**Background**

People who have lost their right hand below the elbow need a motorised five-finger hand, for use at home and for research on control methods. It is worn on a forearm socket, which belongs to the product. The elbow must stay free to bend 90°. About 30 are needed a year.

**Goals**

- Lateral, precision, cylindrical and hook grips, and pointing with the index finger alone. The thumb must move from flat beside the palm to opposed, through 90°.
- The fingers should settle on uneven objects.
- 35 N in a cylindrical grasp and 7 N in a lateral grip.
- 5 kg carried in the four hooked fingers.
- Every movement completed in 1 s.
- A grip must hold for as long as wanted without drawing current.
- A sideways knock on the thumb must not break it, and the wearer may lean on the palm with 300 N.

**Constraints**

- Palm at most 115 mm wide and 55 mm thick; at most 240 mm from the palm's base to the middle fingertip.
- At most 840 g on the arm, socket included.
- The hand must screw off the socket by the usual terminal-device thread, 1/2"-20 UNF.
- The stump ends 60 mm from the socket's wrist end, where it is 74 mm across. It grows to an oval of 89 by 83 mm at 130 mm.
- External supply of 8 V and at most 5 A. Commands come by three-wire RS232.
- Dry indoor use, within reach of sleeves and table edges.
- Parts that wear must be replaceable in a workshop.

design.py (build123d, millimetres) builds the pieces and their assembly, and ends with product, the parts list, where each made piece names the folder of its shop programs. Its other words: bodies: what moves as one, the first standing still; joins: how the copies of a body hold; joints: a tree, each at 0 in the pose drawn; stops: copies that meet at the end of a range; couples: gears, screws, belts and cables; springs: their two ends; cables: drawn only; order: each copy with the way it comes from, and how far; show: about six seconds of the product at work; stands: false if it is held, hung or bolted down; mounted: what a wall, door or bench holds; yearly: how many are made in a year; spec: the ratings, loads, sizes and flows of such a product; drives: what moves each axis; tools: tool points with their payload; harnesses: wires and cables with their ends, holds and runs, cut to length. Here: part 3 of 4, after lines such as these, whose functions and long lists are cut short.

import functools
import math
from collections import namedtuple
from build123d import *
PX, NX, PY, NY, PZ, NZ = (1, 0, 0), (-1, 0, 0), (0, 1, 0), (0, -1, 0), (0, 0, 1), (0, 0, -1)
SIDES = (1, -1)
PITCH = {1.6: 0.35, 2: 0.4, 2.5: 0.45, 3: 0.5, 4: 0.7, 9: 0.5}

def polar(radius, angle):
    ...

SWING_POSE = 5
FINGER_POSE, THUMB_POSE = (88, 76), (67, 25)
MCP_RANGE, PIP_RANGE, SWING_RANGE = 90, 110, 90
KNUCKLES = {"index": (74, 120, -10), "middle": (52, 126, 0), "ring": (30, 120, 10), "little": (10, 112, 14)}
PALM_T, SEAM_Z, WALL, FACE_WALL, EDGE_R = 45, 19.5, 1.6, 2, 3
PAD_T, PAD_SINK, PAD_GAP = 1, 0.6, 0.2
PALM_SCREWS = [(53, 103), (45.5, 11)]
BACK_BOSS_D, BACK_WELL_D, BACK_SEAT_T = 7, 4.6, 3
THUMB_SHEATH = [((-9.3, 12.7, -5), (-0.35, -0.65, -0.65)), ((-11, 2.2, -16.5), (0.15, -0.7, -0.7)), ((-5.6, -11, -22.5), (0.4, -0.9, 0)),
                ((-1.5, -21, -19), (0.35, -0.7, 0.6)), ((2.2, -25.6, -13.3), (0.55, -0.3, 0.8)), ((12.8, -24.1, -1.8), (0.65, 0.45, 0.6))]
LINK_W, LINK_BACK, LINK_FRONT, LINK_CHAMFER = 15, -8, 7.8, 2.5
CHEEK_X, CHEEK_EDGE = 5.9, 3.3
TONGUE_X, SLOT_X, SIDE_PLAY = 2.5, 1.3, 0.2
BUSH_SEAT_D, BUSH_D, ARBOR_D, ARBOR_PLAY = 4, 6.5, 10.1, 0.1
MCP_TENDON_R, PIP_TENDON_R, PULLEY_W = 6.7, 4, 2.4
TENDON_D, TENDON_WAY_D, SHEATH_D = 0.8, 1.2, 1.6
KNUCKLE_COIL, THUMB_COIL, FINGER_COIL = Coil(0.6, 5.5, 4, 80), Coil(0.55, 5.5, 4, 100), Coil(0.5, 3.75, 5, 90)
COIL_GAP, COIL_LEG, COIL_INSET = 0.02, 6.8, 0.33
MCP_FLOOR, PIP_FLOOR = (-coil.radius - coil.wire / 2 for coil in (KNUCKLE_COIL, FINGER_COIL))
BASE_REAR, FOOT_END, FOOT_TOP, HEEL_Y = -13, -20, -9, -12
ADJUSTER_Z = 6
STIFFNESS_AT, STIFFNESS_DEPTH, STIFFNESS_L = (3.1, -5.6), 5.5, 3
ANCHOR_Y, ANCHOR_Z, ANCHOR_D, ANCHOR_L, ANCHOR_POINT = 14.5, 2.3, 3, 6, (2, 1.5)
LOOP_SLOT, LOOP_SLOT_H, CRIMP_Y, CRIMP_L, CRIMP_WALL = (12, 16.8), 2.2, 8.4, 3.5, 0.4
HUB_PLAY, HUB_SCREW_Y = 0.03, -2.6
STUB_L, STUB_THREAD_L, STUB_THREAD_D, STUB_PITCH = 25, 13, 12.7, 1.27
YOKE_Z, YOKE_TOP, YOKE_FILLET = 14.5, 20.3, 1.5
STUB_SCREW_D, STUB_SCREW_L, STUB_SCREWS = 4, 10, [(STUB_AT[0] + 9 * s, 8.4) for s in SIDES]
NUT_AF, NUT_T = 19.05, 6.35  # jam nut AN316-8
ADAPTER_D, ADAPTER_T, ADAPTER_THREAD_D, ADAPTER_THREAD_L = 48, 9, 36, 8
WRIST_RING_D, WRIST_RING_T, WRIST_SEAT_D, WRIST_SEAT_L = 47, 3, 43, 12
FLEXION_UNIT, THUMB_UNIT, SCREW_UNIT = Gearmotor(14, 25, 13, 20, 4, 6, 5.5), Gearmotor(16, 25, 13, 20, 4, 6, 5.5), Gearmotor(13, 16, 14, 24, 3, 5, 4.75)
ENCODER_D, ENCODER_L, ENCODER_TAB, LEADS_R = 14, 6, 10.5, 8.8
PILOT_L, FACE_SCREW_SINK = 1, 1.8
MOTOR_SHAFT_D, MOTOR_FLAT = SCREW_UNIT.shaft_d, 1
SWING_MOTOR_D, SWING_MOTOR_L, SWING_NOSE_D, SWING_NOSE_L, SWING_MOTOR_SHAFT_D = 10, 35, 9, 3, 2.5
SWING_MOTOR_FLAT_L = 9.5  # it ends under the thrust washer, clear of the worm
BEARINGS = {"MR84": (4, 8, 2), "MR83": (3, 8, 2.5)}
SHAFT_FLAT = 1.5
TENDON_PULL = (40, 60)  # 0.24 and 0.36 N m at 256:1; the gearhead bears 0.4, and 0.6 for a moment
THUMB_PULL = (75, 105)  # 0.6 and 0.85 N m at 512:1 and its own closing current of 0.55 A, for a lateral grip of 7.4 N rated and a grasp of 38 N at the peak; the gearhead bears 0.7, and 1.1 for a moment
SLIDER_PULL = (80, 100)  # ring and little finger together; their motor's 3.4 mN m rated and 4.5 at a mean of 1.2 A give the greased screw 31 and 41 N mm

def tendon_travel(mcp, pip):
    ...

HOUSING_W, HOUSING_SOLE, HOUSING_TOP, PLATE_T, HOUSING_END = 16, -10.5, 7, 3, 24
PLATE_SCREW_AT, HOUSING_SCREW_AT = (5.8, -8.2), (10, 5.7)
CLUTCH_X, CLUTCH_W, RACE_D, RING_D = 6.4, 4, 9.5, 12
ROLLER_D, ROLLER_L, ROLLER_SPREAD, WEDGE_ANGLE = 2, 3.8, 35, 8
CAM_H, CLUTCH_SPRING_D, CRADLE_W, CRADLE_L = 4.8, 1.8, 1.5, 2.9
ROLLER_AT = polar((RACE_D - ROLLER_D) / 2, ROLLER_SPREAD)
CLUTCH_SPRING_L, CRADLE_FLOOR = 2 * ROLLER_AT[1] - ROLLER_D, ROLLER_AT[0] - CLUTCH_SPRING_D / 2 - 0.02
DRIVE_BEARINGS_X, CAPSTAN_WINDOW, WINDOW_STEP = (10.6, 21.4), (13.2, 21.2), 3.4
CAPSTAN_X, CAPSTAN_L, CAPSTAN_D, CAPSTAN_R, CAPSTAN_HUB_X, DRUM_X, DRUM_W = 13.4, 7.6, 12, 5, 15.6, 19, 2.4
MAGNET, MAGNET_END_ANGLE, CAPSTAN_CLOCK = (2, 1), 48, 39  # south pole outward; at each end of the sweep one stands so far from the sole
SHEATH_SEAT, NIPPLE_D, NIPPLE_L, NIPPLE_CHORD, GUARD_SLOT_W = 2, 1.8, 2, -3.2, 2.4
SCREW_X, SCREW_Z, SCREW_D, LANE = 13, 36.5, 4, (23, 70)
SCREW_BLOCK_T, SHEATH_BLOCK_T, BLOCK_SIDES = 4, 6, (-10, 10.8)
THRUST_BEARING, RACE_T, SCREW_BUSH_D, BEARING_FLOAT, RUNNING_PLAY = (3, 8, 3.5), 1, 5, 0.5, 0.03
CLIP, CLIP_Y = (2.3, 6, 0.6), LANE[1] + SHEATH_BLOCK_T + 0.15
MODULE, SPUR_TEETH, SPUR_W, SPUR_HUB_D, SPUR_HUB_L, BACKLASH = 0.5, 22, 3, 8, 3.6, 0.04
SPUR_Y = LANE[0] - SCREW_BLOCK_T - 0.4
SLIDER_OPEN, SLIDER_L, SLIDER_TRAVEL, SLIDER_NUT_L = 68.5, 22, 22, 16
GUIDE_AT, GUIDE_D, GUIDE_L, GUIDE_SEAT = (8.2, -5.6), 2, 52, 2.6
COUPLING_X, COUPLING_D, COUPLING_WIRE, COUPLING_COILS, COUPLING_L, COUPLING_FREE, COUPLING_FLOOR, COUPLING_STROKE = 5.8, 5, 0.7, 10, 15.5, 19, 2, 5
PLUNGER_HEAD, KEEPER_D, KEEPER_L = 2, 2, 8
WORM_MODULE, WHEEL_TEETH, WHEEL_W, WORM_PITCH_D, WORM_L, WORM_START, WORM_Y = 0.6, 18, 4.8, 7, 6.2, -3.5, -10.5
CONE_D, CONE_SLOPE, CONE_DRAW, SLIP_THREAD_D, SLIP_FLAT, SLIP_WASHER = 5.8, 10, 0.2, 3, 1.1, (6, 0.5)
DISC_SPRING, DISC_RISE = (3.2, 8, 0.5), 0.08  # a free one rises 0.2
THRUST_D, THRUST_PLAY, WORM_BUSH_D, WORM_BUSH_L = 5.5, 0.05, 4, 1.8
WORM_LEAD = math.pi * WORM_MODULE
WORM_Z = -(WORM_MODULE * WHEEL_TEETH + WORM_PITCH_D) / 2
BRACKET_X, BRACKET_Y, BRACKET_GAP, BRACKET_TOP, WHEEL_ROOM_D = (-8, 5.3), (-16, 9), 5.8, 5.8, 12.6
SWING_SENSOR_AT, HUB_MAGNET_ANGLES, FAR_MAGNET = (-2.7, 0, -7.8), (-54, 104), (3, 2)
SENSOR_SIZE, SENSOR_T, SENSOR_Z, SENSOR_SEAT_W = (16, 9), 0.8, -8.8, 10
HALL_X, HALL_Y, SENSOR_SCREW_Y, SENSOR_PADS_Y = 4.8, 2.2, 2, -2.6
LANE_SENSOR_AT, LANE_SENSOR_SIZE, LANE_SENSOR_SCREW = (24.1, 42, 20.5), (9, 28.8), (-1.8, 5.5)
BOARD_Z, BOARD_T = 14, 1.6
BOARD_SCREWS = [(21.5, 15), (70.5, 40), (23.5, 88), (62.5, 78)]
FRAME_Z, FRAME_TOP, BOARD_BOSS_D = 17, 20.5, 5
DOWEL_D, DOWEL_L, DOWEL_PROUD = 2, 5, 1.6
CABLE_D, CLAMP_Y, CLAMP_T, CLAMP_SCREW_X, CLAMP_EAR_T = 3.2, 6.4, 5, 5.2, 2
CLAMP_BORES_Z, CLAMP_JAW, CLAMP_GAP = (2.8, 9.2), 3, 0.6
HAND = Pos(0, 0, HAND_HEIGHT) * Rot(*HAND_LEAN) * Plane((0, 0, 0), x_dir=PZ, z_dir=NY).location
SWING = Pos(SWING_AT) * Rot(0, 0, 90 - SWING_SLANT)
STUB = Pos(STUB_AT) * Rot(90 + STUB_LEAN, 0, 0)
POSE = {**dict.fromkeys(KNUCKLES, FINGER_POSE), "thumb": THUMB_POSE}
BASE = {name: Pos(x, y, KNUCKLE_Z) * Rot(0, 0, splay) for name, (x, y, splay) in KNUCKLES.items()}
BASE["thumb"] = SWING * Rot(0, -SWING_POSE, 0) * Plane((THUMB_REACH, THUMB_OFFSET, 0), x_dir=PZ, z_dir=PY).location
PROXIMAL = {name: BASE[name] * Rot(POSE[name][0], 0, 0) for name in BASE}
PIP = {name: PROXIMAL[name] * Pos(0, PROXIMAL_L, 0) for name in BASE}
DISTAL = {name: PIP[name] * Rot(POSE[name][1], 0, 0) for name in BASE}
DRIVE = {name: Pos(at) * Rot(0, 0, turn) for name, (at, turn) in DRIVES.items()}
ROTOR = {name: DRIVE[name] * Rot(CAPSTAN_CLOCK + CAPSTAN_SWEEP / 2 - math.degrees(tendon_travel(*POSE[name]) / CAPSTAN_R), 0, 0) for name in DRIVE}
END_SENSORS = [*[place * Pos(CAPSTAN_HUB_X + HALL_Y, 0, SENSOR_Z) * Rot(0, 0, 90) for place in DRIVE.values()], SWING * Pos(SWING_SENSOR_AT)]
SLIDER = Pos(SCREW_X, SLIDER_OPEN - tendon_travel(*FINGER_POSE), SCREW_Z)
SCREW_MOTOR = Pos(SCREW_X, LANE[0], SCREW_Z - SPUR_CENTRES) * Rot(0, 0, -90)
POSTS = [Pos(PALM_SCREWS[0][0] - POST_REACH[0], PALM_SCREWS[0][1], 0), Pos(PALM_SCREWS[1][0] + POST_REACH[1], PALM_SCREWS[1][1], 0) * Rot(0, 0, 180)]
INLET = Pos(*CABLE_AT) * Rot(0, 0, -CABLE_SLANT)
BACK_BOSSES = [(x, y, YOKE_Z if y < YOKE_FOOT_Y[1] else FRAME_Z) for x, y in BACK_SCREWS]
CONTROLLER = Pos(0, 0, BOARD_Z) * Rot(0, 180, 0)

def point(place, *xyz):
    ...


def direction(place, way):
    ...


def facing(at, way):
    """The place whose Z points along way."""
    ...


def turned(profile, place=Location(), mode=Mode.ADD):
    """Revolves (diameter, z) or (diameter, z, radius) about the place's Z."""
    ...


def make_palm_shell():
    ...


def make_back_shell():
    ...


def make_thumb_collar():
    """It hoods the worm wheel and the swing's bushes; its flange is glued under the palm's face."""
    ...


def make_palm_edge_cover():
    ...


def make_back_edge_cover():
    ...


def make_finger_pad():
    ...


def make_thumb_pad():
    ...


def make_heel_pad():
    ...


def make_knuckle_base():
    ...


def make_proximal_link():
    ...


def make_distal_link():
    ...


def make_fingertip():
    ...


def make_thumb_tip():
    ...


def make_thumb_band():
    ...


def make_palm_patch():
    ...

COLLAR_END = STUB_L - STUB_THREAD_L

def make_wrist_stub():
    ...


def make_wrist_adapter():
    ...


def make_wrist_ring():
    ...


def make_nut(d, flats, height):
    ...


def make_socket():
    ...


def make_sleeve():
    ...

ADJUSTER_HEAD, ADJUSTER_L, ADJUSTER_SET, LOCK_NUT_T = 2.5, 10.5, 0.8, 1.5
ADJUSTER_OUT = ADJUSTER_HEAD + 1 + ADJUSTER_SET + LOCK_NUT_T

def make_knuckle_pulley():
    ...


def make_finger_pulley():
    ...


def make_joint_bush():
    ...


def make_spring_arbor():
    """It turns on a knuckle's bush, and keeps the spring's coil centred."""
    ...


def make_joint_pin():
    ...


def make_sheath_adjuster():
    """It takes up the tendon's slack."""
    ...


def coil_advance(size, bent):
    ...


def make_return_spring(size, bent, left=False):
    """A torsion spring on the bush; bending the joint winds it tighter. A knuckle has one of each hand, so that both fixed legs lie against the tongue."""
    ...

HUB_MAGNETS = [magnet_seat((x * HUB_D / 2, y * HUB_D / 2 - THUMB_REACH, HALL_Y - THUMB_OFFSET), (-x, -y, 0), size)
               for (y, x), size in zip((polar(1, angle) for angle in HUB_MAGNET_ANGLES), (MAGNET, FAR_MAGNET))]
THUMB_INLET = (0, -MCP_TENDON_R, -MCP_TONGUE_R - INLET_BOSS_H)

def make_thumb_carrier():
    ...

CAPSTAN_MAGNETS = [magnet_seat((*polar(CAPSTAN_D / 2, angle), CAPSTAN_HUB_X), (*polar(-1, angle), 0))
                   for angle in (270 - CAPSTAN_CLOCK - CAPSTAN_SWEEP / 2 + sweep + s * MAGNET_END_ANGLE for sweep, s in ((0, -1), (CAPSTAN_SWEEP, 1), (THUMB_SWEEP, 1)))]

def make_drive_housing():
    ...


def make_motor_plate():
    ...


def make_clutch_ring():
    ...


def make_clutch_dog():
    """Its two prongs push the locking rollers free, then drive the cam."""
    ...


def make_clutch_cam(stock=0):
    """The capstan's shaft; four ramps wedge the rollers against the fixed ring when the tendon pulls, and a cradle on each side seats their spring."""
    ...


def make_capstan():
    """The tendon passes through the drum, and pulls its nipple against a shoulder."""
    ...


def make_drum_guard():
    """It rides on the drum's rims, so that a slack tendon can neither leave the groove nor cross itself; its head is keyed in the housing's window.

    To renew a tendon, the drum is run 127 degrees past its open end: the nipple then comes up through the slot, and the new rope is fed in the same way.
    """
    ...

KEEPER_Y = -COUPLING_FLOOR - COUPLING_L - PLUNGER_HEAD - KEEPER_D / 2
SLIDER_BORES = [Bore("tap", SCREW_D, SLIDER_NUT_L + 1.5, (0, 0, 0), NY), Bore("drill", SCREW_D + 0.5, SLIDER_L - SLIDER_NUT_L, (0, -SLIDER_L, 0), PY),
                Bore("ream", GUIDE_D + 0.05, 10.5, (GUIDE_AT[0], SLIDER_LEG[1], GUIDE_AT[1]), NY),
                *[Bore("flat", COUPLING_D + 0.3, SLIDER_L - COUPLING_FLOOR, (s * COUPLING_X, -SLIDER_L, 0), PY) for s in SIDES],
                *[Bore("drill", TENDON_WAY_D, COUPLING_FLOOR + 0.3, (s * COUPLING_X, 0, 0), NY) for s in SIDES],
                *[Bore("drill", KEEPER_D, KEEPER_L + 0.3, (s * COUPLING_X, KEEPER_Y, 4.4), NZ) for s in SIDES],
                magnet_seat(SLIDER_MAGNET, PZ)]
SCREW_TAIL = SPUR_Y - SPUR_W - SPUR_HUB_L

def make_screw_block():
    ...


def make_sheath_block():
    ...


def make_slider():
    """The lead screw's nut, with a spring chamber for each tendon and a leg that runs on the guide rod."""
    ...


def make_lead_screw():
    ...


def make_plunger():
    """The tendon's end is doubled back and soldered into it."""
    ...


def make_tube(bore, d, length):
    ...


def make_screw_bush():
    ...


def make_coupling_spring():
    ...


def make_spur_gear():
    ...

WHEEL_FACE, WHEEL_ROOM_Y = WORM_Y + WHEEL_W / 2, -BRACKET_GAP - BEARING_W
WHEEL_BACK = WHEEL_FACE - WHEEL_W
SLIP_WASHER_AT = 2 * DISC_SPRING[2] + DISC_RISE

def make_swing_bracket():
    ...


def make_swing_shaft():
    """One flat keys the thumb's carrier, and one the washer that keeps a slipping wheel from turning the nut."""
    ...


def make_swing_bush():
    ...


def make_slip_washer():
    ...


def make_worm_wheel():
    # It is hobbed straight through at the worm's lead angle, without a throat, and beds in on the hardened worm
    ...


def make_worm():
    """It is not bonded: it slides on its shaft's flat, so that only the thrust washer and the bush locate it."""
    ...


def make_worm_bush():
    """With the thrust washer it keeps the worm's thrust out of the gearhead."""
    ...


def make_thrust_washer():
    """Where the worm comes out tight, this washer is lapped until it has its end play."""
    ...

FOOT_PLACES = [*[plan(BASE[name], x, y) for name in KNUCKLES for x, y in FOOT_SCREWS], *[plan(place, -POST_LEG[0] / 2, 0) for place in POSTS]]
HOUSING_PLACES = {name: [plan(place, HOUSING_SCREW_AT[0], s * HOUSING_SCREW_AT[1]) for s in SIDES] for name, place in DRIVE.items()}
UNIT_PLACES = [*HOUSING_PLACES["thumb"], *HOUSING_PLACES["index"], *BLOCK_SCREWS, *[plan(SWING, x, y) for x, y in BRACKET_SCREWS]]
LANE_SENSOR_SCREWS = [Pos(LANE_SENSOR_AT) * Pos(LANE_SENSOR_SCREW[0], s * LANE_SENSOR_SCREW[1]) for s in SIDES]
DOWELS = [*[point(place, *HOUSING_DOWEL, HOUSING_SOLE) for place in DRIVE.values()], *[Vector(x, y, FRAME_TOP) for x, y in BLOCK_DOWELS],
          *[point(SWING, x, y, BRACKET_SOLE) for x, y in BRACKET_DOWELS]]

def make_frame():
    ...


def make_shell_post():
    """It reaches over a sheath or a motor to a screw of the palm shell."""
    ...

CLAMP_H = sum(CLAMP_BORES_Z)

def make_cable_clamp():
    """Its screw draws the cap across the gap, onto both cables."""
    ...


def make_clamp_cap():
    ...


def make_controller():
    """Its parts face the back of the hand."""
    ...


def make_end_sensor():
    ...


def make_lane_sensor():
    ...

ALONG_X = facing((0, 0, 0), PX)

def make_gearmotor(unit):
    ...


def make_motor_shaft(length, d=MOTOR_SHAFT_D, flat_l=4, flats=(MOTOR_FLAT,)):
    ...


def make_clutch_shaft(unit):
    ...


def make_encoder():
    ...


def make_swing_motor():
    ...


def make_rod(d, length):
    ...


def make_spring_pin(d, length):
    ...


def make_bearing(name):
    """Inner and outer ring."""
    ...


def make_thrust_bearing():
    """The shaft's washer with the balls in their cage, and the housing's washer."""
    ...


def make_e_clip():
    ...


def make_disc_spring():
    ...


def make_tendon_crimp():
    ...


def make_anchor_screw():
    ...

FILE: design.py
def make_screw(standard, d, length):
    shank = [(d, 0.2 - length), (d - 0.4, -length), (0, -length)]
    cap_d, cap_key = {1.6: (3, 1.5), 2: (3.8, 1.5), 2.5: (4.5, 2), 3: (5.5, 2.5), 4: (7, 3)}[d]
    if standard == "ISO4762":
        top, head = d, [(cap_d, d, 0.2), (cap_d, 0), (d, 0)]
    elif standard == "ISO7045":
        top, head = 0.8 * d, [(2 * d, 0.8 * d, 0.42 * d), (2 * d, 0), (d, 0)]
    elif standard == "ISO10642":
        top, head = 0, [(2.24 * d, 0), (d, -0.62 * d)]
    else:
        top, head = 0, [(d, 0)]
    with BuildPart() as screw:
        turned([(0, top), *head, *shank])
        with BuildSketch(Plane.XY.offset(top)):
            if standard == "ISO7045":
                Rectangle(1.1 * d, 0.25 * d)
                Rectangle(0.25 * d, 1.1 * d)
            else:
                RegularPolygon({"ISO4762": cap_key, "ISO10642": 0.62 * d, "ISO4026": 0.45 * d}[standard] / 2, 6, major_radius=False)
        extrude(amount=-0.5 * d, mode=Mode.SUBTRACT)
    return screw.part


# Where the copies stand
JOINTS = [*BASE.values(), *PIP.values()]
LINKS = [*PROXIMAL.values(), *DISTAL.values()]
COIL_X, OUTER_COIL_X = TONGUE_X + COIL_INSET, COIL_INSET - CHEEK_X
ADJUSTERS = {name: BASE[name] * facing((0, BASE_REAR - ADJUSTER_OUT, ADJUSTER_Z), PY) for name in KNUCKLES}
ADJUSTERS["thumb"] = BASE["thumb"] * Pos(THUMB_INLET) * Pos(0, 0, -ADJUSTER_OUT)
CLUTCHES = [place * ALONG_X for place in ROTOR.values()]
ENCODERS = [place * Pos(-unit.gearhead_l - unit.motor_l, 0, 0) for place, unit in zip((*DRIVE.values(), SCREW_MOTOR), (THUMB_UNIT, FLEXION_UNIT, FLEXION_UNIT, SCREW_UNIT))]
for k in (0, 2):
    ENCODERS[k] *= Rot(-90, 0, 0)
SWING_AXLE = SWING * Rot(0, -SWING_POSE, 0) * Plane((0, 0, 0), x_dir=PZ, z_dir=PY).location
SWING_MOTOR = SWING * Pos(BRACKET_X[0], WORM_Y, WORM_Z)
LEAD_SCREW = Pos(SCREW_X, 0, SCREW_Z) * Plane((0, 0, 0), x_dir=PZ, z_dir=PY).location
MOTOR_SPUR = SCREW_MOTOR * Rot(90, 0, 0)
SPURS = [Pos(SCREW_X, SPUR_Y, SCREW_Z) * Plane((0, 0, 0), x_dir=PZ, z_dir=NY).location, MOTOR_SPUR * Plane((LANE[0] - SPUR_Y, 0, 0), x_dir=PZ, z_dir=PX).location]
SHAFT_BEARINGS = [place * Pos(0, 0, x) for place in CLUTCHES for x in DRIVE_BEARINGS_X]
SCREW_BEARING, THRUST_SEAT = (LEAD_SCREW * Pos(0, 0, y) for y in (LANE[0] - BEARINGS["MR83"][2], LANE[1] + THRUST_BEARING[2]))
SLIP_STACK = SWING_AXLE * facing((0, 0, WHEEL_BACK), NZ)
WORM_AXIS = SWING * Pos(0, WORM_Y, WORM_Z) * ALONG_X
WORM_SHAFT = SWING_MOTOR * Rot(-WHEEL_TEETH * SWING_POSE, 0, 0)
CLAMP = INLET * Pos(0, CLAMP_Y, FRAME_TOP)
PLUNGERS = [SLIDER * facing((s * COUPLING_X, KEEPER_Y + KEEPER_D / 2, 0), PY) for s in SIDES]
MAGNETS = [place * facing(bore.at, bore.way) * Pos(0, 0, 0.2) for place, bores in
           ((CLUTCHES[0], CAPSTAN_MAGNETS[::2]), *[(clutch, CAPSTAN_MAGNETS[:2]) for clutch in CLUTCHES[1:]],
            (SLIDER, SLIDER_BORES[-1:]), (BASE["thumb"], HUB_MAGNETS)) for bore in bores]
FACE_SCREWS = [place * facing((thickness - FACE_SCREW_SINK, s * unit.screw_r, 0), PX) for place, unit, thickness in
               (*[(drive, FLEXION_UNIT, PLATE_T) for drive in DRIVE.values()], (SCREW_MOTOR, SCREW_UNIT, SCREW_BLOCK_T)) for s in SIDES]
SENSOR_SCREWS = [*[place * Pos(0, SENSOR_SCREW_Y, 0) for place in END_SENSORS], *LANE_SENSOR_SCREWS]
ADAPTER = STUB * Pos(0, 0, COLLAR_END + NUT_T)
SOCKET = ADAPTER * Pos(0, 0, ADAPTER_T + WRIST_RING_T)


def behind(places, z=FRAME_Z):
    return [facing((x, y, z), NZ) for x, y in places]

def copies(piece, places, *within):
    return [HAND * place * local * piece for place in places for local in within or [Location()]]


if __name__ == "__main__":
    shaft_bearing, screw_bearing = (make_bearing(name) for name in BEARINGS)
    thrust_bearing = make_thrust_bearing()
    right_coil, left_coil, outer_coil = (Pos(x, 0, 0) for x in (COIL_X, -COIL_X, OUTER_COIL_X))
    hub_screw, board_screw = make_screw("ISO4026", 2.5, 4), make_screw("ISO7045", 2, 5)
    assembly = Compound(children=[
        HAND * make_frame(),  # Frame-1
        HAND * make_palm_shell(),  # Palm shell-1
        HAND * make_back_shell(),  # Back shell-1
        HAND * SWING * make_thumb_collar(),  # Thumb collar-1
        HAND * make_palm_edge_cover(),  # Palm edge cover-1
        HAND * make_back_edge_cover(),  # Back edge cover-1
        HAND * make_finger_pad(),  # Finger pad-1
        HAND * make_heel_pad(),  # Heel pad-1
        HAND * make_thumb_pad(),  # Thumb pad-1
        HAND * make_palm_patch(),  # Palm patch-1
        HAND * PROXIMAL["thumb"] * make_thumb_band(),  # Thumb band-1
        *copies(make_shell_post(), POSTS),  # Shell post
        *copies(make_knuckle_base(), JOINTS[:4]),  # Knuckle base
        HAND * BASE["thumb"] * make_thumb_carrier(),  # Thumb carrier-1
        *copies(make_proximal_link(), PROXIMAL.values()),  # Proximal link
        *copies(make_distal_link(), DISTAL.values()),  # Distal link
        *copies(make_fingertip(), [DISTAL[name] for name in KNUCKLES]),  # Fingertip
        HAND * DISTAL["thumb"] * make_thumb_tip(),  # Thumb tip-1
        *copies(make_knuckle_pulley(), BASE.values(), ALONG_X),  # Knuckle pulley
        *copies(make_finger_pulley(), PIP.values(), ALONG_X),  # Finger pulley
        *copies(make_joint_bush(), JOINTS, ALONG_X, facing((0, 0, 0), NX)),  # Joint bush
        *copies(make_spring_arbor(), BASE.values(), *[facing((s * (TONGUE_X + ARBOR_PLAY), 0, 0), (s, 0, 0)) for s in SIDES]),  # Spring arbor
        *copies(make_joint_pin(), LINKS, facing((LINK_W / 2, 0, 0), NX)),  # Joint pin
        *copies(make_screw("ISO7045", 2, 4), LINKS, facing((-LINK_W / 2, 0, 0), NX)),  # Pin screw
        *copies(make_return_spring(KNUCKLE_COIL, FINGER_POSE[0]), JOINTS[:4], right_coil),  # Knuckle spring
        *copies(make_return_spring(KNUCKLE_COIL, FINGER_POSE[0], left=True), JOINTS[:4], left_coil),  # Left knuckle spring
        *copies(make_return_spring(FINGER_COIL, FINGER_POSE[1]), JOINTS[5:9], right_coil, outer_coil),  # Finger spring
        HAND * BASE["thumb"] * right_coil * make_return_spring(THUMB_COIL, THUMB_POSE[0]),  # Thumb knuckle spring-1
        HAND * BASE["thumb"] * left_coil * make_return_spring(THUMB_COIL, THUMB_POSE[0], left=True),  # Left thumb knuckle spring-1
        *copies(make_return_spring(FINGER_COIL, THUMB_POSE[1]), [PIP["thumb"]], right_coil, outer_coil),  # Thumb spring
        *copies(make_screw("ISO4026", 2, STIFFNESS_L), BASE.values(), facing((*STIFFNESS_AT, MCP_FLOOR - STIFFNESS_L), NZ)),  # Stiffness screw
        *copies(make_sheath_adjuster(), ADJUSTERS.values()),  # Sheath adjuster
        *copies(make_nut(3, 5.5, LOCK_NUT_T), ADJUSTERS.values(), Pos(0, 0, ADJUSTER_OUT - LOCK_NUT_T)),  # Adjuster nut
        *copies(make_tendon_crimp(), DISTAL.values(), Pos(0, 0, ANCHOR_Z)),  # Tendon crimp
        *copies(make_anchor_screw(), DISTAL.values(), facing((0, ANCHOR_Y, ANCHOR_Z + LOOP_SLOT_H / 2 - ANCHOR_L), NZ)),  # Anchor screw
        *copies(make_drive_housing(), DRIVE.values()),  # Drive housing
        *copies(make_motor_plate(), DRIVE.values()),  # Motor plate
        HAND * DRIVE["thumb"] * make_gearmotor(THUMB_UNIT),  # Thumb motor-1
        HAND * ROTOR["thumb"] * make_clutch_shaft(THUMB_UNIT),  # Thumb motor shaft-1
        *copies(make_gearmotor(FLEXION_UNIT), [DRIVE["middle"], DRIVE["index"]]),  # Flexion motor
        *copies(make_clutch_shaft(FLEXION_UNIT), [ROTOR["middle"], ROTOR["index"]]),  # Flexion motor shaft
        *copies(make_encoder(), ENCODERS),  # Encoder
        *copies(make_clutch_ring(), DRIVE.values(), ALONG_X),  # Clutch ring
        *copies(make_clutch_dog(), CLUTCHES),  # Clutch dog
        *copies(make_clutch_cam(), CLUTCHES),  # Clutch cam
        *copies(make_rod(ROLLER_D, ROLLER_L), CLUTCHES, *[Pos(s * ROLLER_AT[0], t * ROLLER_AT[1], CLUTCH_X + 0.1) for s in SIDES for t in SIDES]),  # Clutch roller
        *copies(make_tube(CLUTCH_SPRING_D - 0.4, CLUTCH_SPRING_D, CLUTCH_SPRING_L), CLUTCHES, *[facing((s * ROLLER_AT[0], -CLUTCH_SPRING_L / 2, CLUTCH_X + CLUTCH_W / 2), PY) for s in SIDES]),  # Clutch spring
        *copies(make_capstan(), CLUTCHES),  # Capstan
        *copies(make_drum_guard(), DRIVE.values()),  # Drum guard
        *copies(make_tube(TENDON_D, NIPPLE_D, NIPPLE_L), CLUTCHES, facing((0, NIPPLE_CHORD, DRUM_X), NX)),  # Tendon nipple
        *copies(shaft_bearing[0], SHAFT_BEARINGS),  # Shaft bearing inner
        *copies(shaft_bearing[1], SHAFT_BEARINGS),  # Shaft bearing outer
        *copies(make_rod(*MAGNET), MAGNETS[:-1]),  # Magnet
        HAND * MAGNETS[-1] * make_rod(*FAR_MAGNET),  # Far magnet-1
        HAND * make_screw_block(),  # Screw block-1
        HAND * make_sheath_block(),  # Sheath block-1
        HAND * SCREW_MOTOR * make_gearmotor(SCREW_UNIT),  # Screw motor-1
        HAND * MOTOR_SPUR * make_motor_shaft(LANE[0] - SCREW_TAIL),  # Screw motor shaft-1
        *copies(make_spur_gear(), SPURS),  # Spur gear
        HAND * LEAD_SCREW * make_lead_screw(),  # Lead screw-1
        HAND * SCREW_BEARING * screw_bearing[0],  # Screw bearing inner-1
        HAND * SCREW_BEARING * screw_bearing[1],  # Screw bearing outer-1
        HAND * LEAD_SCREW * Pos(0, 0, LANE[1]) * thrust_bearing[0],  # Thrust bearing inner-1
        HAND * THRUST_SEAT * Pos(0, 0, -RACE_T) * thrust_bearing[1],  # Thrust bearing outer-1
        HAND * THRUST_SEAT * make_screw_bush(),  # Screw bush-1
        HAND * LEAD_SCREW * Pos(0, 0, CLIP_Y) * make_e_clip(),  # Screw clip-1
        HAND * SLIDER * make_slider(),  # Slider-1
        HAND * facing((SCREW_X + GUIDE_AT[0], (sum(LANE) - GUIDE_L) / 2, SCREW_Z + GUIDE_AT[1]), PY) * make_rod(GUIDE_D, GUIDE_L),  # Guide rod-1
        *copies(make_plunger(), PLUNGERS),  # Plunger
        *copies(make_coupling_spring(), PLUNGERS, Pos(0, 0, PLUNGER_HEAD)),  # Coupling spring
        *copies(make_spring_pin(KEEPER_D, KEEPER_L), [SLIDER], *[facing((s * COUPLING_X, KEEPER_Y, 4.4), NZ) for s in SIDES]),  # Keeper pin
        HAND * SWING * make_swing_bracket(),  # Swing bracket-1
        HAND * SWING_AXLE * make_swing_shaft(),  # Swing shaft-1
        *copies(make_swing_bush(), [SWING_AXLE], *[Pos(0, 0, y) for y in (WHEEL_ROOM_Y, BRACKET_GAP)]),  # Swing bush
        HAND * SWING_AXLE * make_worm_wheel(),  # Worm wheel-1
        *copies(make_disc_spring(), [SLIP_STACK], Location(), Pos(0, 0, DISC_SPRING[2])),  # Disc spring
        HAND * SLIP_STACK * Pos(0, 0, SLIP_WASHER_AT) * make_slip_washer(),  # Slip washer-1
        HAND * SLIP_STACK * Pos(0, 0, SLIP_WASHER_AT + SLIP_WASHER[1]) * make_nut(SLIP_THREAD_D, 5.5, LOCK_NUT_T),  # Slip nut-1
        HAND * WORM_SHAFT * Plane((WORM_START - BRACKET_X[0], 0, 0), x_dir=PZ, z_dir=PX).location * make_worm(),  # Worm-1
        HAND * SWING_MOTOR * make_swing_motor(),  # Swing motor-1
        HAND * WORM_SHAFT * make_motor_shaft(BRACKET_X[1] - BRACKET_X[0], SWING_MOTOR_SHAFT_D, SWING_MOTOR_FLAT_L),  # Swing motor shaft-1
        HAND * WORM_AXIS * Pos(0, 0, BRACKET_X[1] - WORM_BUSH_L) * make_worm_bush(),  # Worm bush-1
        HAND * WORM_AXIS * Pos(0, 0, BRACKET_X[0] + SWING_NOSE_L) * make_thrust_washer(),  # Thrust washer-1
        HAND * CONTROLLER * make_controller(),  # Controller-1
        *copies(make_end_sensor(), END_SENSORS),  # End sensor
        HAND * Pos(LANE_SENSOR_AT) * make_lane_sensor(),  # Lane sensor-1
        HAND * CLAMP * make_cable_clamp(),  # Cable clamp-1
        HAND * CLAMP * make_clamp_cap(),  # Clamp cap-1
        HAND * CLAMP * facing((CLAMP_JAW, 0, CLAMP_H / 2), PX) * make_screw("ISO7045", 2, 6),  # Clamp screw-1
        *copies(make_rod(DOWEL_D, DOWEL_L), [Pos(at) for at in DOWELS], Pos(0, 0, DOWEL_PROUD - DOWEL_L)),  # Dowel
        *copies(make_screw("ISO10642", 2.5, 6), behind(FOOT_PLACES)),  # Foot screw
        *copies(make_screw("ISO10642", 2, 8), behind(UNIT_PLACES)),  # Unit screw
        *copies(make_screw("ISO10642", 2, 12), behind(HOUSING_PLACES["middle"])),  # Riser screw
        *copies(make_screw("ISO4762", 1.6, 4), FACE_SCREWS),  # Motor screw
        *copies(make_screw("ISO4762", 2, 6), DRIVE.values(), *[facing((0, s * PLATE_SCREW_AT[0], PLATE_SCREW_AT[1]), NX) for s in SIDES]),  # Plate screw
        *copies(hub_screw, CLUTCHES, facing((0, -SHAFT_FLAT - 4, CAPSTAN_HUB_X), NY)),  # Hub screw
        HAND * SWING_AXLE * facing((SHAFT_FLAT + 4, 0, HUB_SCREW_Y), PX) * hub_screw,  # Hub screw-4
        *copies(make_screw("ISO4026", 2, 3), SPURS, facing((MOTOR_FLAT + 3, 0, SPUR_W + SPUR_HUB_L / 2), PX)),  # Gear screw
        *copies(make_screw("ISO7045", 1.6, 4), SENSOR_SCREWS, Pos(0, 0, SENSOR_T)),  # Sensor screw
        *copies(board_screw, behind(BOARD_SCREWS, BOARD_Z - BOARD_T)),  # Board screw
        HAND * CLAMP * Pos(CLAMP_SCREW_X, 0, CLAMP_EAR_T) * board_screw,  # Board screw-5
        *copies(make_screw("ISO7045", 2, 6), [facing((x, y, z - BACK_SEAT_T), NZ) for x, y, z in BACK_BOSSES]),  # Back screw
        *copies(make_screw("ISO10642", 2, 4), [Pos(x, y, PALM_T - PAD_SINK) for x, y in PALM_SCREWS]),  # Palm screw
        HAND * STUB * make_wrist_stub(),  # Wrist stub-1
        *copies(make_screw("ISO10642", STUB_SCREW_D, STUB_SCREW_L), behind(STUB_SCREWS, YOKE_Z)),  # Stub screw
        HAND * STUB * Pos(0, 0, COLLAR_END) * make_nut(STUB_THREAD_D, NUT_AF, NUT_T),  # Wrist nut-1
        HAND * ADAPTER * make_wrist_adapter(),  # Wrist adapter-1
        HAND * ADAPTER * Pos(0, 0, ADAPTER_T) * make_wrist_ring(),  # Wrist ring-1
        HAND * SOCKET * make_socket(),  # Socket-1
        HAND * SOCKET * make_sleeve(),  # Sleeve-1
    ])


# The product
def at(place, *xyz):
    return list(point(HAND * place, *(xyz or (0, 0, 0))))


def way(place, along):
    return list(direction(HAND * place, along).normalized())


def named(piece, *numbers):
    return [f"{piece}-{n}" for n in numbers]


def pair(piece, n):
    return named(piece, 2 * n - 1, 2 * n)


def rings(bearing, n):
    return [f"{bearing} inner-{n}", f"{bearing} outer-{n}"]


def put(what, place=None, side=PZ, travel=30, **more):
    return {"put": [what] if isinstance(what, str) else what, **({} if place is None else {"from": way(place, side), "travel": travel}), **more}


def moves(*steps):
    return [list(direction(HAND, step)) for step in steps]


def group(name, *steps):
    return {"group": name, "steps": list(steps)}


def joint(name, on, moves, place, axis, kind="hinge", **more):
    joints.append({"name": name, "type": kind, "on": on, "moves": moves, "at": at(place), "axis": way(place, axis), **more})


# Bushes, the clutch bearings' outer rings and keyed hubs, but for the worm, are bonded with retaining compound, and every screw takes threadlocker.
# A clutch's bearings cure with its four rollers sprung in, which centres the cam in the race.
# The clutches get a film of plain ISO VG 32 oil, without solid lubricants; lead screw, spur gears and worm take PTFE grease.
# Journals under pressed inner rings are k5, dowels m6 and spring pins oversize; all are drawn at their nominal size
PALM = Location()
THUMB_OPEN = {"after": {"thumb MCP": -THUMB_POSE[0]}}
MOTORS = {name: [f"{piece}-{n}", f"{piece} shaft-{n}"] for name, piece, n in
          (("thumb", "Thumb motor", 1), ("middle", "Flexion motor", 1), ("index", "Flexion motor", 2), ("ring", "Screw motor", 1))}
bodies, joins, joints, stops, couples, springs, drives = {"palm": ["Frame-1"]}, [], [], [], [], [], []


def digit(k, name):
    """One finger module: the tendon bends both joints, and the springs open them."""
    thumb = name == "thumb"
    chain = [("thumb carrier", "Thumb carrier-1") if thumb else ("palm", f"Knuckle base-{k}"), (f"{name} proximal", f"Proximal link-{k}"), (f"{name} distal", f"Distal link-{k}")]
    coils = ([["Thumb knuckle spring-1", "Left thumb knuckle spring-1"], pair("Thumb spring", 1)] if thumb else
             [[f"Knuckle spring-{k}", f"Left knuckle spring-{k}"], pair("Finger spring", k)])
    inner, outer = map(coil_advance, (THUMB_COIL if thumb else KNUCKLE_COIL, FINGER_COIL), POSE[name])
    legs = [[(s * COIL_X, s * (COIL_X + inner)) for s in SIDES], [(x, x + outer) for x in (COIL_X, OUTER_COIL_X)]]
    names = [f"{name} MCP", f"{name} PIP"]
    if thumb:
        bodies["thumb carrier"] = ["Thumb carrier-1", f"Stiffness screw-{k}", f"Sheath adjuster-{k}", f"Adjuster nut-{k}"]
    steps = [put(chain[0][1]), put(f"Stiffness screw-{k}", BASE[name], NZ),
             group(f"{name} adjuster", put(f"Sheath adjuster-{k}"), put(f"Adjuster nut-{k}", ADJUSTERS[name])), put(f"@{name} adjuster", ADJUSTERS[name], NZ)]
    anchor = group(f"{name} anchor", put(chain[2][1]), put(f"Tendon crimp-{k}", DISTAL[name], NY), put(f"Anchor screw-{k}", DISTAL[name], NZ))
    for i, (pulley, travel, radius) in enumerate((("Knuckle pulley", MCP_RANGE, KNUCKLE_COIL.radius), ("Finger pulley", PIP_RANGE, FINGER_COIL.radius))):
        j, bent = k + 5 * i, POSE[name][i]
        (on, tongue), (moves, link), fixed, moved, bushes = chain[i], chain[i + 1], JOINTS[j - 1], LINKS[j - 1], pair("Joint bush", j)
        arbors = [] if i else pair("Spring arbor", k)
        bodies[on] += [f"{pulley}-{k}", *bushes, *arbors, *coils[i]]  # the pulley turns freely on its pin
        bodies[moves] = [link, f"Joint pin-{j}", f"Pin screw-{j}"]
        joins.extend([bush, tongue, "glue"] for bush in bushes)
        joint(names[i], on, moves, fixed, PX, range=[-bent, travel - bent], **(THUMB_OPEN if names[i] == "index MCP" else {}))
        # The thumb's knuckle reaches its far stop only when opposed, with its outer joint straight; else it closes on the palm 5 to 6 degrees before
        stops.extend({"joint": names[i], "at": end - bent, "between": [link, tongue]} for end in (0, travel))
        springs.extend({"copy": coil, "from": [on, at(fixed, start, -COIL_LEG, -radius)], "to": [moves, at(moved, end, COIL_LEG, -radius)]}
                       for coil, (start, end) in zip(coils[i], legs[i]))
        steps += [*[put(bush, fixed, (s, 0, 0)) for bush, s in zip(bushes, SIDES)], put(f"{pulley}-{k}", fixed, PY),
                  *[put(part, fixed, (s, 0, 0)) for parts in (arbors, coils[i]) for part, s in zip(parts, SIDES)],
                  *([anchor, put(f"@{name} anchor", moved, PY)] if i else [put(link, moved, PY)]),
                  put(f"Joint pin-{j}", moved, PX), put(f"Pin screw-{j}", moved, NX)]
    # The springs keep a free digit near this ratio; its weight shifts the knuckle by up to 8 degrees and the outer joint by 14.
    # Once its knuckle is stopped, the outer joint goes on alone
    couples.append({"follows": names[1], "drive": names[0], "ratio": POSE[name][1] / POSE[name][0], "cable": True})
    if name != "little":
        rated, peak = (pull * MCP_TENDON_R / 1000 for pull in {"thumb": THUMB_PULL, "ring": SLIDER_PULL}.get(name, TENDON_PULL))
        drives.append({"joint": names[0], "by": MOTORS[name], "rated": rated, "peak": peak, "speed": MCP_RANGE})
    tip = "Thumb tip-1" if thumb else f"Fingertip-{k}"
    bodies[f"{name} distal"] += [tip, f"Tendon crimp-{k}", f"Anchor screw-{k}"]
    joins.append([tip, f"Distal link-{k}", "snap"])
    return group(name, *steps, put(tip, DISTAL[name], PY, 40))


def capstan_drive(n, name):
    """Gearmotor, roller clutch and capstan."""
    place, rotor, cam, housing = DRIVE[name], ROTOR[name], f"Clutch cam-{n}", f"Drive housing-{n}"
    rollers = named("Clutch roller", *range(4 * n - 3, 4 * n + 1))
    # The dog has 13.5 degrees of lost motion each way against the cam
    bodies[f"{name} capstan"] = [f"Capstan-{n}", f"Tendon nipple-{n}", cam, f"Clutch dog-{n}", MOTORS[name][1], f"Hub screw-{n}", *rollers,
                                 *pair("Clutch spring", n), *pair("Magnet", n), *pair("Shaft bearing inner", n)]
    joins.extend([[f"Clutch ring-{n}", housing, "press"], [f"Clutch dog-{n}", MOTORS[name][1], "glue"],
                  *[[m, f"Capstan-{n}", "glue"] for m in pair("Magnet", n)],
                  *[[ring, housing, "glue"] for ring in pair("Shaft bearing outer", n)], *[[ring, cam, "press"] for ring in pair("Shaft bearing inner", n)]])
    joint(f"{name} capstan", "palm", f"{name} capstan", place * Pos(DRUM_X, 0, 0), NX)
    couples.append({"follows": f"{name} capstan", "drive": f"{name} MCP", "ratio": math.degrees(tendon_travel(*POSE[name]) / CAPSTAN_R) / POSE[name][0], "cable": True})
    motor = group(f"{name} motor", put(MOTORS[name]), put(f"Encoder-{n}", place, NX), put(f"Motor plate-{n}", place, PX),
                  put(pair("Motor screw", n), place, PX), put(f"Clutch dog-{n}", place, PX))
    return group(f"{name} drive", put(housing), put(rings("Shaft bearing", 2 * n), place, NX), put(f"Clutch ring-{n}", place, NX),
                 group(f"{name} drum", put(f"Capstan-{n}"), put(f"Tendon nipple-{n}", rotor, NY),
                       *[put(f"Magnet-{m}", MAGNETS[m - 1], NZ) for m in (2 * n - 1, 2 * n)], put(f"Drum guard-{n}", place, PX)),
                 put(f"@{name} drum", place, NZ), group(f"{name} cam", put(cam), put(rings("Shaft bearing", 2 * n - 1), place, PX)),
                 put(f"@{name} cam", place, NX), put(f"Hub screw-{n}", rotor, NZ),
                 put(rollers, place, NX), *[put(spring, path=moves(*[direction(CLUTCHES[n - 1], step) for step in ((0.4 * s, 0, 0), (0, 0, -30))]))
                                            for spring, s in zip(pair("Clutch spring", n), SIDES)],
                 motor, put(f"@{name} motor", place, NX), put(pair("Plate screw", n), place, NX, 60))


def screw_drive():
    """Gearmotor, spur pair and self-locking lead screw; the slider pulls each tendon through its own spring."""
    bodies["screw motor"] = ["Screw motor shaft-1", "Spur gear-2", "Gear screw-2"]
    bodies["lead screw"] = ["Lead screw-1", "Spur gear-1", "Gear screw-1", "Screw bearing inner-1", "Thrust bearing inner-1", "Screw clip-1"]
    bodies["slider"] = ["Slider-1", "Magnet-7", *pair("Keeper pin", 1), *pair("Coupling spring", 1)]
    joins.extend([["Magnet-7", "Slider-1", "glue"], ["Screw bush-1", "Sheath block-1", "glue"], ["Screw bearing inner-1", "Lead screw-1", "press"]])
    pulled = tendon_travel(*FINGER_POSE)
    joint("screw motor", "palm", "screw motor", SCREW_MOTOR, NX)
    joint("lead screw", "palm", "lead screw", LEAD_SCREW * Pos(0, 0, LANE[0]), PZ)
    joint("slider", "palm", "slider", SLIDER, NY, "slide", range=[-0.5 - pulled, SLIDER_OPEN - SLIDER_L - LANE[0] - pulled])
    # The motor leads and both fingers follow it; a blocked finger lags by its plunger's stroke
    couples.extend([{"follows": "slider", "drive": "ring MCP", "ratio": pulled / FINGER_POSE[0], "cable": True},
                    {"follows": "little MCP", "drive": "slider", "ratio": FINGER_POSE[0] / pulled, "cable": True},
                    {"follows": "lead screw", "drive": "slider", "ratio": 360 / PITCH[SCREW_D], "between": ["Lead screw-1", "Slider-1"]},
                    {"follows": "screw motor", "drive": "lead screw", "ratio": -1, "between": ["Spur gear-2", "Spur gear-1"]}])
    for n, name in enumerate(("ring", "little"), 1):
        plunger, place = f"{name} plunger", PLUNGERS[n - 1]
        bodies[plunger] = [f"Plunger-{n}"]
        joins.append([f"Keeper pin-{n}", "Slider-1", "press"])
        joint(plunger, "slider", plunger, place, PZ, "slide", range=[0, COUPLING_STROKE])
        stops.extend({"joint": plunger, "at": end, "between": [f"Plunger-{n}", other]} for end, other in ((0, f"Keeper pin-{n}"), (COUPLING_STROKE, "Slider-1")))
        springs.append({"copy": f"Coupling spring-{n}", "from": ["slider", at(place, 0, 0, PLUNGER_HEAD + COUPLING_L)], "to": [plunger, at(place, 0, 0, PLUNGER_HEAD)]})
    coupling = group("coupling", put("Slider-1"), put("Magnet-7", PALM, NZ), put(pair("Coupling spring", 1), PALM, NY), put(pair("Plunger", 1), PALM, NY),
                     put(pair("Keeper pin", 1), PALM), put("Lead screw-1", PALM, PY, 60), put(rings("Screw bearing", 1), PALM, NY))
    return group("screw drive", put("Screw block-1"), put(["Screw motor-1", "Screw motor shaft-1"], PALM, PY),
                 put("Encoder-4", PALM, PY), put(pair("Motor screw", 4), PALM, NY), put("Guide rod-1", PALM, PY, 60), coupling, put("@coupling", PALM, PY, 70),
                 group("screw end", put("Sheath block-1"), put("Screw bush-1", PALM, NY), put(rings("Thrust bearing", 1), PALM, NY)),
                 put("@screw end", PALM, PY), put("Screw clip-1", PALM, NZ),
                 *[step for n in (1, 2) for step in (put(f"Spur gear-{n}", PALM, NY), put(f"Gear screw-{n}", SPURS[n - 1], PX))])


def swing_drive(thumb):
    """Gearmotor and self-locking worm; the wheel drives the carrier's shaft, which runs in two bronze bushes, through a slipping cone."""
    magnets, stack = ["Magnet-8", "Far magnet-1"], [*pair("Disc spring", 1), "Slip washer-1", "Slip nut-1"]
    bodies["thumb carrier"] += ["Swing shaft-1", "Worm wheel-1", "Hub screw-4", *magnets, *stack]
    bodies["thumb proximal"].append("Thumb band-1")
    bodies["worm"] = ["Worm-1", "Swing motor shaft-1"]
    joins.extend([*[[magnet, "Thumb carrier-1", "glue"] for magnet in magnets],
                  *[[bush, "Swing bracket-1", "glue"] for bush in ("Worm bush-1", *pair("Swing bush", 1))]])
    joint("thumb swing", "palm", "thumb carrier", SWING, NY, range=[-SWING_POSE, SWING_RANGE - SWING_POSE], **THUMB_OPEN)
    joints.insert(0, joints.pop())
    stops.extend({"joint": "thumb swing", "at": end - SWING_POSE, "between": ["Thumb carrier-1", "Swing bracket-1"]} for end in (0, SWING_RANGE))
    joint("worm", "palm", "worm", SWING_MOTOR, PX)
    couples.append({"follows": "worm", "drive": "thumb swing", "ratio": -WHEEL_TEETH, "between": ["Worm-1", "Worm wheel-1"]})
    drives.append({"joint": "thumb swing", "by": ["Swing motor-1", "Swing motor shaft-1"], "rated": 0.15, "peak": 0.3, "speed": SWING_RANGE})
    return group("thumb unit", put("Swing bracket-1"), put("End sensor-4", PALM), put("Sensor screw-4", PALM), put("Swing bush-2", SWING, NY),
                 {**thumb, "steps": [*thumb["steps"], *[put(magnet, place, NZ) for magnet, place in zip(magnets, MAGNETS[-2:])]]}, put("@thumb", SWING, PX),
                 put("Swing bush-1", SWING, NY), put("Worm bush-1", SWING, NX), put("Swing shaft-1", SWING, NY), put("Hub screw-4", SWING_AXLE, PX),
                 *[put(part, SWING, NY) for part in ("Worm wheel-1", *stack)],
                 group("swing motor", put(["Swing motor-1", "Swing motor shaft-1"]), put("Thrust washer-1", SWING, PX), put("Worm-1", SWING, PX)),
                 put("@swing motor", SWING, NX, 16, lead=WORM_LEAD, at=at(SWING_MOTOR)))  # its last turns go by the nose's finer thread and swing the thumb


# Tendons are threaded through the drums on the bench, and crimped at the fingers before the tips and shells go on
digits = [digit(k, name) for k, name in enumerate(BASE, 1)]
dowels = named("Dowel", *range(1, len(DOWELS) + 1))
housing_screws = [pair("Unit screw", 1), pair("Riser screw", 1), pair("Unit screw", 2)]
order = [put("Frame-1"), put(dowels, PALM), put("Wrist stub-1", PALM, NZ), put(pair("Stub screw", 1), PALM, NZ),
         put([*named("End sensor", 1, 2, 3), "Lane sensor-1"], PALM), put(named("Sensor screw", 1, 2, 3, 5, 6), PALM),
         swing_drive(digits[4]), put("@thumb unit", PALM, PZ, 50), put(pair("Unit screw", 5), PALM, NZ),
         *[step for n, name in enumerate(DRIVE, 1) for step in (capstan_drive(n, name), put(f"@{name} drive", PALM), put(housing_screws[n - 1], PALM, NZ))],
         screw_drive(), put("@screw drive", PALM), put(named("Unit screw", 5, 6, 7, 8), PALM, NZ),
         digits[0], put("@index", PALM, PZ, 70), put(pair("Foot screw", 1), PALM, NZ),
         *[step for n in (1, 2) for step in (put(f"Shell post-{n}", path=moves((0, 0, 24), (-30, 0, 10)) if n == 1 else moves((0, 0, 30))), put(f"Foot screw-{8 + n}", PALM, NZ))],
         *[step for k, finger in enumerate(digits[1:4], 2)
           for step in (finger, put("@" + finger["group"], BASE[finger["group"]], PY, 70), put(pair("Foot screw", k), PALM, NZ))],
         group("controller", put("Controller-1")), put("@controller", PALM, NZ), put(named("Board screw", 1, 2, 3, 4), PALM, NZ),
         put("Cable clamp-1", path=moves((0, 0, 7), (0, -30, 0))), put("Board screw-5", PALM), put("Clamp cap-1", INLET, NY), put("Clamp screw-1", INLET, PX, 10),
         group("palm side", put("Palm shell-1"), put("Palm edge cover-1", PALM, (-1, -0.5, 1)), put(["Finger pad-1", "Heel pad-1", "Thumb pad-1"], PALM),
               put("Palm patch-1", PALM), put("Thumb collar-1", SWING, PX)),
         put("@palm side", path=moves((0, 0, 23), (0, -4, 0.7), (-90, -120, 0))), put(pair("Palm screw", 1), PALM, PZ, 8),
         group("back side", put("Back shell-1"), put("Back edge cover-1", PALM, (-0.5, -0.2, -1))), put("@back side", PALM, NZ),
         put(named("Back screw", 1, 2, 3, 4), PALM, NZ), put("Thumb band-1", in_place="wound"), put("Wrist nut-1", STUB),
         group("forearm", put("Socket-1"), put("Wrist ring-1", STUB, NZ), put("Wrist adapter-1", STUB, NZ),
               put("Sleeve-1", in_place="wound")),  # rolled on
         put("@forearm", STUB)]

joins += [*[[part, "Palm shell-1", "glue"] for part in ("Palm edge cover-1", "Finger pad-1", "Heel pad-1", "Thumb pad-1", "Thumb collar-1")],
          ["Back edge cover-1", "Back shell-1", "glue"], ["Palm patch-1", "Finger pad-1", "glue"], ["Thumb band-1", "Proximal link-5", "glue"],
          ["Wrist ring-1", "Socket-1", "glue"], *[[dowel, "Frame-1", "press"] for dowel in dowels],
          *[[f"Encoder-{n}", motor, "glue"] for n, (motor, _) in enumerate(MOTORS.values(), 1)],  # they come fitted
          ["Sleeve-1", "Socket-1", "glue"]]


def led(body, place, *stations):
    return [[body, at(place, *xyz), way(place, heading)] for xyz, heading in stations]


def wrap(radius, *turns):
    """Stations round a pulley on X, at (angle, x)."""
    return [((x, *polar(radius, angle)), (0, *polar(1, angle - 90))) for angle, x in turns]


def sheath(name):
    """From the drive's seat to the digit's adjuster; the thumb's loops outside the palm for the swing."""
    if name in DRIVE:
        start = led("palm", DRIVE[name], ((DRUM_X, SHEATH_SEAT - HOUSING_W / 2, CAPSTAN_R), NY), ((DRUM_X, -HOUSING_W / 2 - 0.5, CAPSTAN_R), NY))
    else:
        x, y = SCREW_X + (COUPLING_X if name == "ring" else -COUPLING_X), LANE[1] + SHEATH_BLOCK_T
        start = led("palm", PALM, ((x, y - SHEATH_SEAT, SCREW_Z), PY), ((x, y + 0.5, SCREW_Z), PY))
    between = {"index": led("palm", PALM, ((66.5, 82.5, 39.1), (0.4, 0.9, 0.05))), "middle": led("palm", PALM, ((52, 88, 40.4), (0, 1, -0.03)), ((52, 100, 39), PY)),
               "ring": led("palm", PALM, ((26.5, 87.5, 38.6), (0.8, 0.6, 0.08))), "little": led("palm", PALM, ((11.5, 84, 38), (0.65, 0.75, 0.15))),
               "thumb": led("palm", SWING, *THUMB_SHEATH[:-1]) + led("thumb carrier", SWING, THUMB_SHEATH[-1])}
    return start + between[name] + led("thumb carrier" if name == "thumb" else "palm", ADJUSTERS[name], ((0, 0, -0.5), PZ), ((0, 0, SHEATH_SEAT), PZ))


def tendon(name):
    """From its drive through the sheath, once round each pulley, to its loop round the anchor screw in the distal link."""
    base, proximal, distal = "thumb carrier" if name == "thumb" else "palm", f"{name} proximal", f"{name} distal"
    lane, eye = TENDON_D / 2, (ANCHOR_POINT[0] + TENDON_D) / 2
    if name in DRIVE:
        turn = [(angle, DRUM_X + lanes * lane) for angle, lanes in ((-25, 0), (0, 1), (90, 2), (180, 2), (270, 1))]
        drum = [(xyz, -Vector(heading)) for xyz, heading in wrap(CAPSTAN_R, *turn)]
        chord = [((DRUM_X, y, NIPPLE_CHORD), PY) for y in (-NIPPLE_L, -NIPPLE_CHORD)]
        start = led(f"{name} capstan", ROTOR[name], *chord, *drum) + led("palm", DRIVE[name], ((DRUM_X, CAPSTAN_R, 0), PZ), ((DRUM_X, 0, CAPSTAN_R), NY))
    else:
        place = PLUNGERS[name == "little"]
        start = led(f"{name} plunger", place, ((0, 0, 0.5), PZ)) + led("slider", place, ((0, 0, PLUNGER_HEAD + COUPLING_L + COUPLING_FLOOR), PZ))
    inlet = [(175, -lane)] if name == "thumb" else []
    out, back = ([((s * x, y, ANCHOR_Z), (0, -s, 0)) for x, y in ((lane, CRIMP_Y), (lane, CRIMP_Y + CRIMP_L), (eye, ANCHOR_Y))[::-s]] for s in (-1, 1))
    return (start + sheath(name) + led(base, ADJUSTERS[name], ((0, 0, ADJUSTER_L + 0.5), PZ))
            + led(base, BASE[name], *wrap(MCP_TENDON_R, *inlet, (90, -lane), (20, -lane / 2), (-80, 0)))
            + led(proximal, PROXIMAL[name], *wrap(MCP_TENDON_R, (165, lane), (86, lane)))
            + led(proximal, PIP[name], *wrap(PIP_TENDON_R, (86, lane), (10, lane / 2), (-70, 0)))
            + led(distal, DISTAL[name], *wrap(PIP_TENDON_R, (160, -lane), (78, -lane)), *out, ((0, ANCHOR_Y + eye, ANCHOR_Z), PX), *back))


# Supply: 8 V, 5 A from the bench unit, whose switch is the stop; it comes by the power cable to socket J1 and fuse F1, 2.5 A, of the controller.
# VM, 8 V: five bridges of MOSFETs, Q1 to Q30; four chop through chokes L1 to L4, each pulse ended by a comparator on its shunt's amplifier, U21 to U25.
# With windings of 0.12 to 0.5 mH, a finger's clutch drive closes with a mean of 0.5 A and the thumb's with 0.55 A, and both open with 0.74 A;
# the screw motor gets 1.2 A. The swing motor's winding limits it to 0.33 A, unchopped; it stands braked while the digits grip.
# Resettable fuses F3 to F7 trip at 0.42, 0.75 and 0.25 A, below each of these stalls, and end one that lasts whatever the firmware does.
# Motors and encoders are on J3 to J7; counters U31 to U35 follow the encoders.
# +5V, 0.2 A from regulator U5 behind fuse F2: controllers U1 to U3, counters, encoders, and the ten Hall end sensors on J8 to J12.
# An end sensor trips 5 to 30 degrees, or 1 to 2 mm, before its end; calibration counts the rest on the encoder.
# RS232 comes by the data cable to J2 and U4. There are no brakes: clutches, lead screw and worm hold without current.
# Without power a grip stays shut. The wearer rolls the sleeve down and slips out of the socket; a digit springs open once its anchor screw is backed out five turns.
cables = [cable for name in BASE for cable in ({"d": TENDON_D, "finish": "steel", "through": tendon(name)},
                                               {"d": SHEATH_D, "finish": "#e4dfd0 plastic", "through": sheath(name)})]


def run(start, length, *rest):
    return [start, length, *[at(PALM, *stop) if isinstance(stop, tuple) else stop for stop in rest]]


def axis_harnesses(k, name, axis, motor_way, sensor_way):
    """The leads that a motor and its encoder come with, and those of the axis's end sensors; each reaches only its own socket.

    The swing motor's leads leave it on its axis, so that they reach at whatever angle its nose screws home.
    """
    unit, place, out = (f"Encoder-{k + 1}", ENCODERS[k] * Pos(0, 0, -LEADS_R), PX) if k < 4 else ("Swing motor-1", SWING_MOTOR * Pos(-SWING_MOTOR_L, 0, 0), NX)
    sensor = "Lane sensor-1" if axis == "R" else f"End sensor-{min(k + 1, 4)}"
    socket = lambda n: {"board": "Controller-1", "ref": f"J{n}", "keyed": "by length"}
    leads = zip((f"{axis}_M1", f"{axis}_M2", "GND", "+5V", f"{axis}_B", f"{axis}_A"), ("brown", "orange", "black", "red", "green", "yellow"), (1, 1, 0.01, 0.01, 0.001, 0.001))
    halls = zip(("+5V", f"OPEN>{axis}_OPEN", f"SHUT>{axis}_SHUT", "GND"), ("red", "white", "blue", "black"))
    return [{"name": f"{name} motor", "after": "@controller", "runs": [run("motor", *motor_way, "plug")],
             "ends": {"motor": {"on": unit, "by": "lead", "at": at(place), "out": way(place, out), "row": way(place, PY), "pitch": 0.8}, "plug": socket(3 + k)},
             "wires": [[net, f"motor.{pin}", f"plug.{pin}", f"AWG28 PTFE {colour}", amps] for pin, (net, colour, amps) in enumerate(leads, 1)]},
            {"name": f"{name} sensors", "after": "@controller", "runs": [{"via": run("pads", *sensor_way, "plug"), "cover": "sleeve"}],
             "ends": {"pads": {"board": sensor, "ref": "J1", "out": way(PALM, NZ), "after": sensor}, "plug": socket(8 + k)},
             "wires": [[net, f"pads.{pin}", f"plug.{pin}", f"AWG32 PTFE {colour}", 0.01] for pin, (net, colour) in enumerate(halls, 1)]}]


def lead_in(name, ref, plug, kind, size, level, cores, inside, outside, tail):
    """A short cable with a plug at each end, whose jacket ends behind the clamp, and the bench's lead, which is unplugged while the hand is screwed on or off."""
    height, along, ahead = FRAME_TOP + CLAMP_BORES_Z[level], way(INLET, NY), way(PALM, LEAD_SLOPE)
    coupling = {"by": plug, "at": at(PALM, *tail), "row": way(PALM, PX)}
    return [{"name": name, "after": "@controller", "runs": [run("inner", *inside, "strip", 9, "clamp", *outside, "outer")],
             "holds": {"clamp": {"by": "Cable clamp-1", "at": at(INLET, 0, CLAMP_Y, height), "along": along, "after": "Cable clamp-1"}},
             "ends": {"inner": {"board": "Controller-1", "ref": ref}, "strip": {"by": "strip", "at": at(INLET, 0, CLAMP_Y + 9, height), "along": along},
                      "outer": {**coupling, "out": ahead, "mates": f"{name} lead.plug"}},
             "wires": [[net, f"inner.{n}", f"strip.{n}", f"{size} PTFE {colour}", amps] for n, (net, _, colour, amps) in enumerate(cores, 1)],
             "cables": [{"kind": kind, "d": CABLE_D, "from": "strip", "to": "outer",
                         "cores": [[net, str(n), str(pin), *rest] for n, (net, pin, *rest) in enumerate(cores, 1)]}]},
            {"name": f"{name} lead", "runs": [run("plug", math.ceil(LEAD_SLOPE.length - PLUG_L), "out")],
             "ends": {"plug": {**coupling, "out": way(PALM, -LEAD_SLOPE), "mates": f"{name}.outer"},
                      "out": {"by": "open", "at": at(PALM, *(Vector(tail) - LEAD_SLOPE)), "out": ahead}},
             "cables": [{"kind": kind, "d": CABLE_D, "from": "plug", "to": "out", "cores": [[net, str(pin), str(pin), *rest] for net, pin, *rest in cores]}]}]


LEAD_SLOPE, PLUG_L = Vector(0, 29.6, 29.6), 30
LEAD_WAYS = [("Thumb", "T", (29, (15, 81, 26), (14.5, 80.5, 16)), (17,)), ("Middle", "M", (25, (32.5, 19.5, 19)), (21,)),
             ("Index", "I", (32, (57, 20, 23), (53.5, 19.5, 16)), (18,)), ("Ring", "R", (17,), (15,)), ("Swing", "S", (28, (59.5, 29.5, 15)), (25, (87, 58.3, 16)))]
harnesses = [*[harness for k, row in enumerate(LEAD_WAYS) for harness in axis_harnesses(k, *row)],
             *lead_in("Power", "J1", "M8 3", "2x0.34 PTFE flex cable", "AWG22", 0, [("GND", 3, "black", 2.5), ("VIN", 1, "red", 2.5)],
                     (23, (29, 20, 16)), (110, (8, -16, 20)), (2, -96, -46)),
             *lead_in("Data", "J2", "M8 4", "3x0.14 PTFE flex cable", "AWG26", 1, [("RXD", 2, "white", 0.01), ("TXD", 4, "green", 0.01), ("GND", 3, "brown", 0.01)],
                     (35, (32, 23, 23.5), (39, 19.5, 16)), (112, (7.5, -14, 25.5)), (10, -90, -54))]


def posed(**digits):
    """Joint values for each digit's knuckle from straight, and the swing from flat."""
    move = {"thumb swing": digits.pop("swing") - SWING_POSE} if "swing" in digits else {}
    return move | {f"{name} MCP": angle - POSE[name][0] for name, angle in digits.items()}


def thread(male, d, pitch, start, end):
    return {"male": male, "d": d, "pitch": pitch, "from": list(start), "to": list(end)}


def tapped(bores):
    return [thread(False, b.d, PITCH[b.d], b.at, Vector(b.at) + Vector(b.way) * b.depth) for b in bores if b.kind == "tap"]


ALLOY, STAINLESS = "aluminium 7075-T6", "stainless steel 303"
MADE = [(ALLOY, "aluminium", ["Frame", "Shell post", "Knuckle base", "Thumb carrier", "Drive housing", "Motor plate", "Screw block", "Sheath block",
                              "Swing bracket", "Cable clamp", "Clamp cap"]),
        (ALLOY, "polished aluminium", ["Proximal link", "Distal link"]),
        ("PA12", "#ebe6d2 paint", ["Palm shell", "Back shell"]), ("PA12", "#2f4f96 paint", ["Palm edge cover", "Back edge cover"]),
        ("PA12", "#cfc8b6 paint", ["Thumb collar"]),
        ("PA12", "#e6b795 paint", ["Socket"]),
        ("rubber NBR", "#c4c0b0 rubber", ["Finger pad", "Heel pad", "Thumb pad"]), ("silicone", "#cfc9b4 rubber", ["Fingertip", "Thumb tip"]),
        ("brass C360", "brass", ["Knuckle pulley", "Finger pulley", "Sheath adjuster", "Plunger"]),
        ("phosphor bronze", "bronze", ["Joint bush", "Slider", "Worm wheel", "Worm bush", "Thrust washer", "Swing bush", "Screw bush"]),
        (STAINLESS, "stainless steel", ["Joint pin", "Capstan", "Lead screw"]),
        ("alloy steel 42CrMo4", "steel", ["Clutch dog", "Spur gear", "Worm", "Swing shaft", "Wrist stub"]), ("bearing steel 100Cr6", "steel", ["Clutch ring", "Clutch cam"]),
        ("stainless spring steel 301", "stainless steel", ["Knuckle spring", "Left knuckle spring", "Finger spring", "Thumb knuckle spring", "Left thumb knuckle spring", "Thumb spring"]),
        ("spring steel", "steel", ["Coupling spring"]), ("PA12", "white plastic", ["Drum guard"]),
        ("acetal (POM)", "black plastic", ["Spring arbor"]), ("stainless spring steel 301", "stainless steel", ["Slip washer"]),
        ("FR4", "green plastic", ["Controller", "End sensor", "Lane sensor"]),
        ("aluminium 6061-T6", "gold", ["Wrist adapter"]), ("aluminium 6061-T6", "black anodised", ["Wrist ring"])]
pieces = {name: {"folder": name.lower().replace(" ", "_"), "material": material, "finish": finish} for material, finish, names in MADE for name in names}
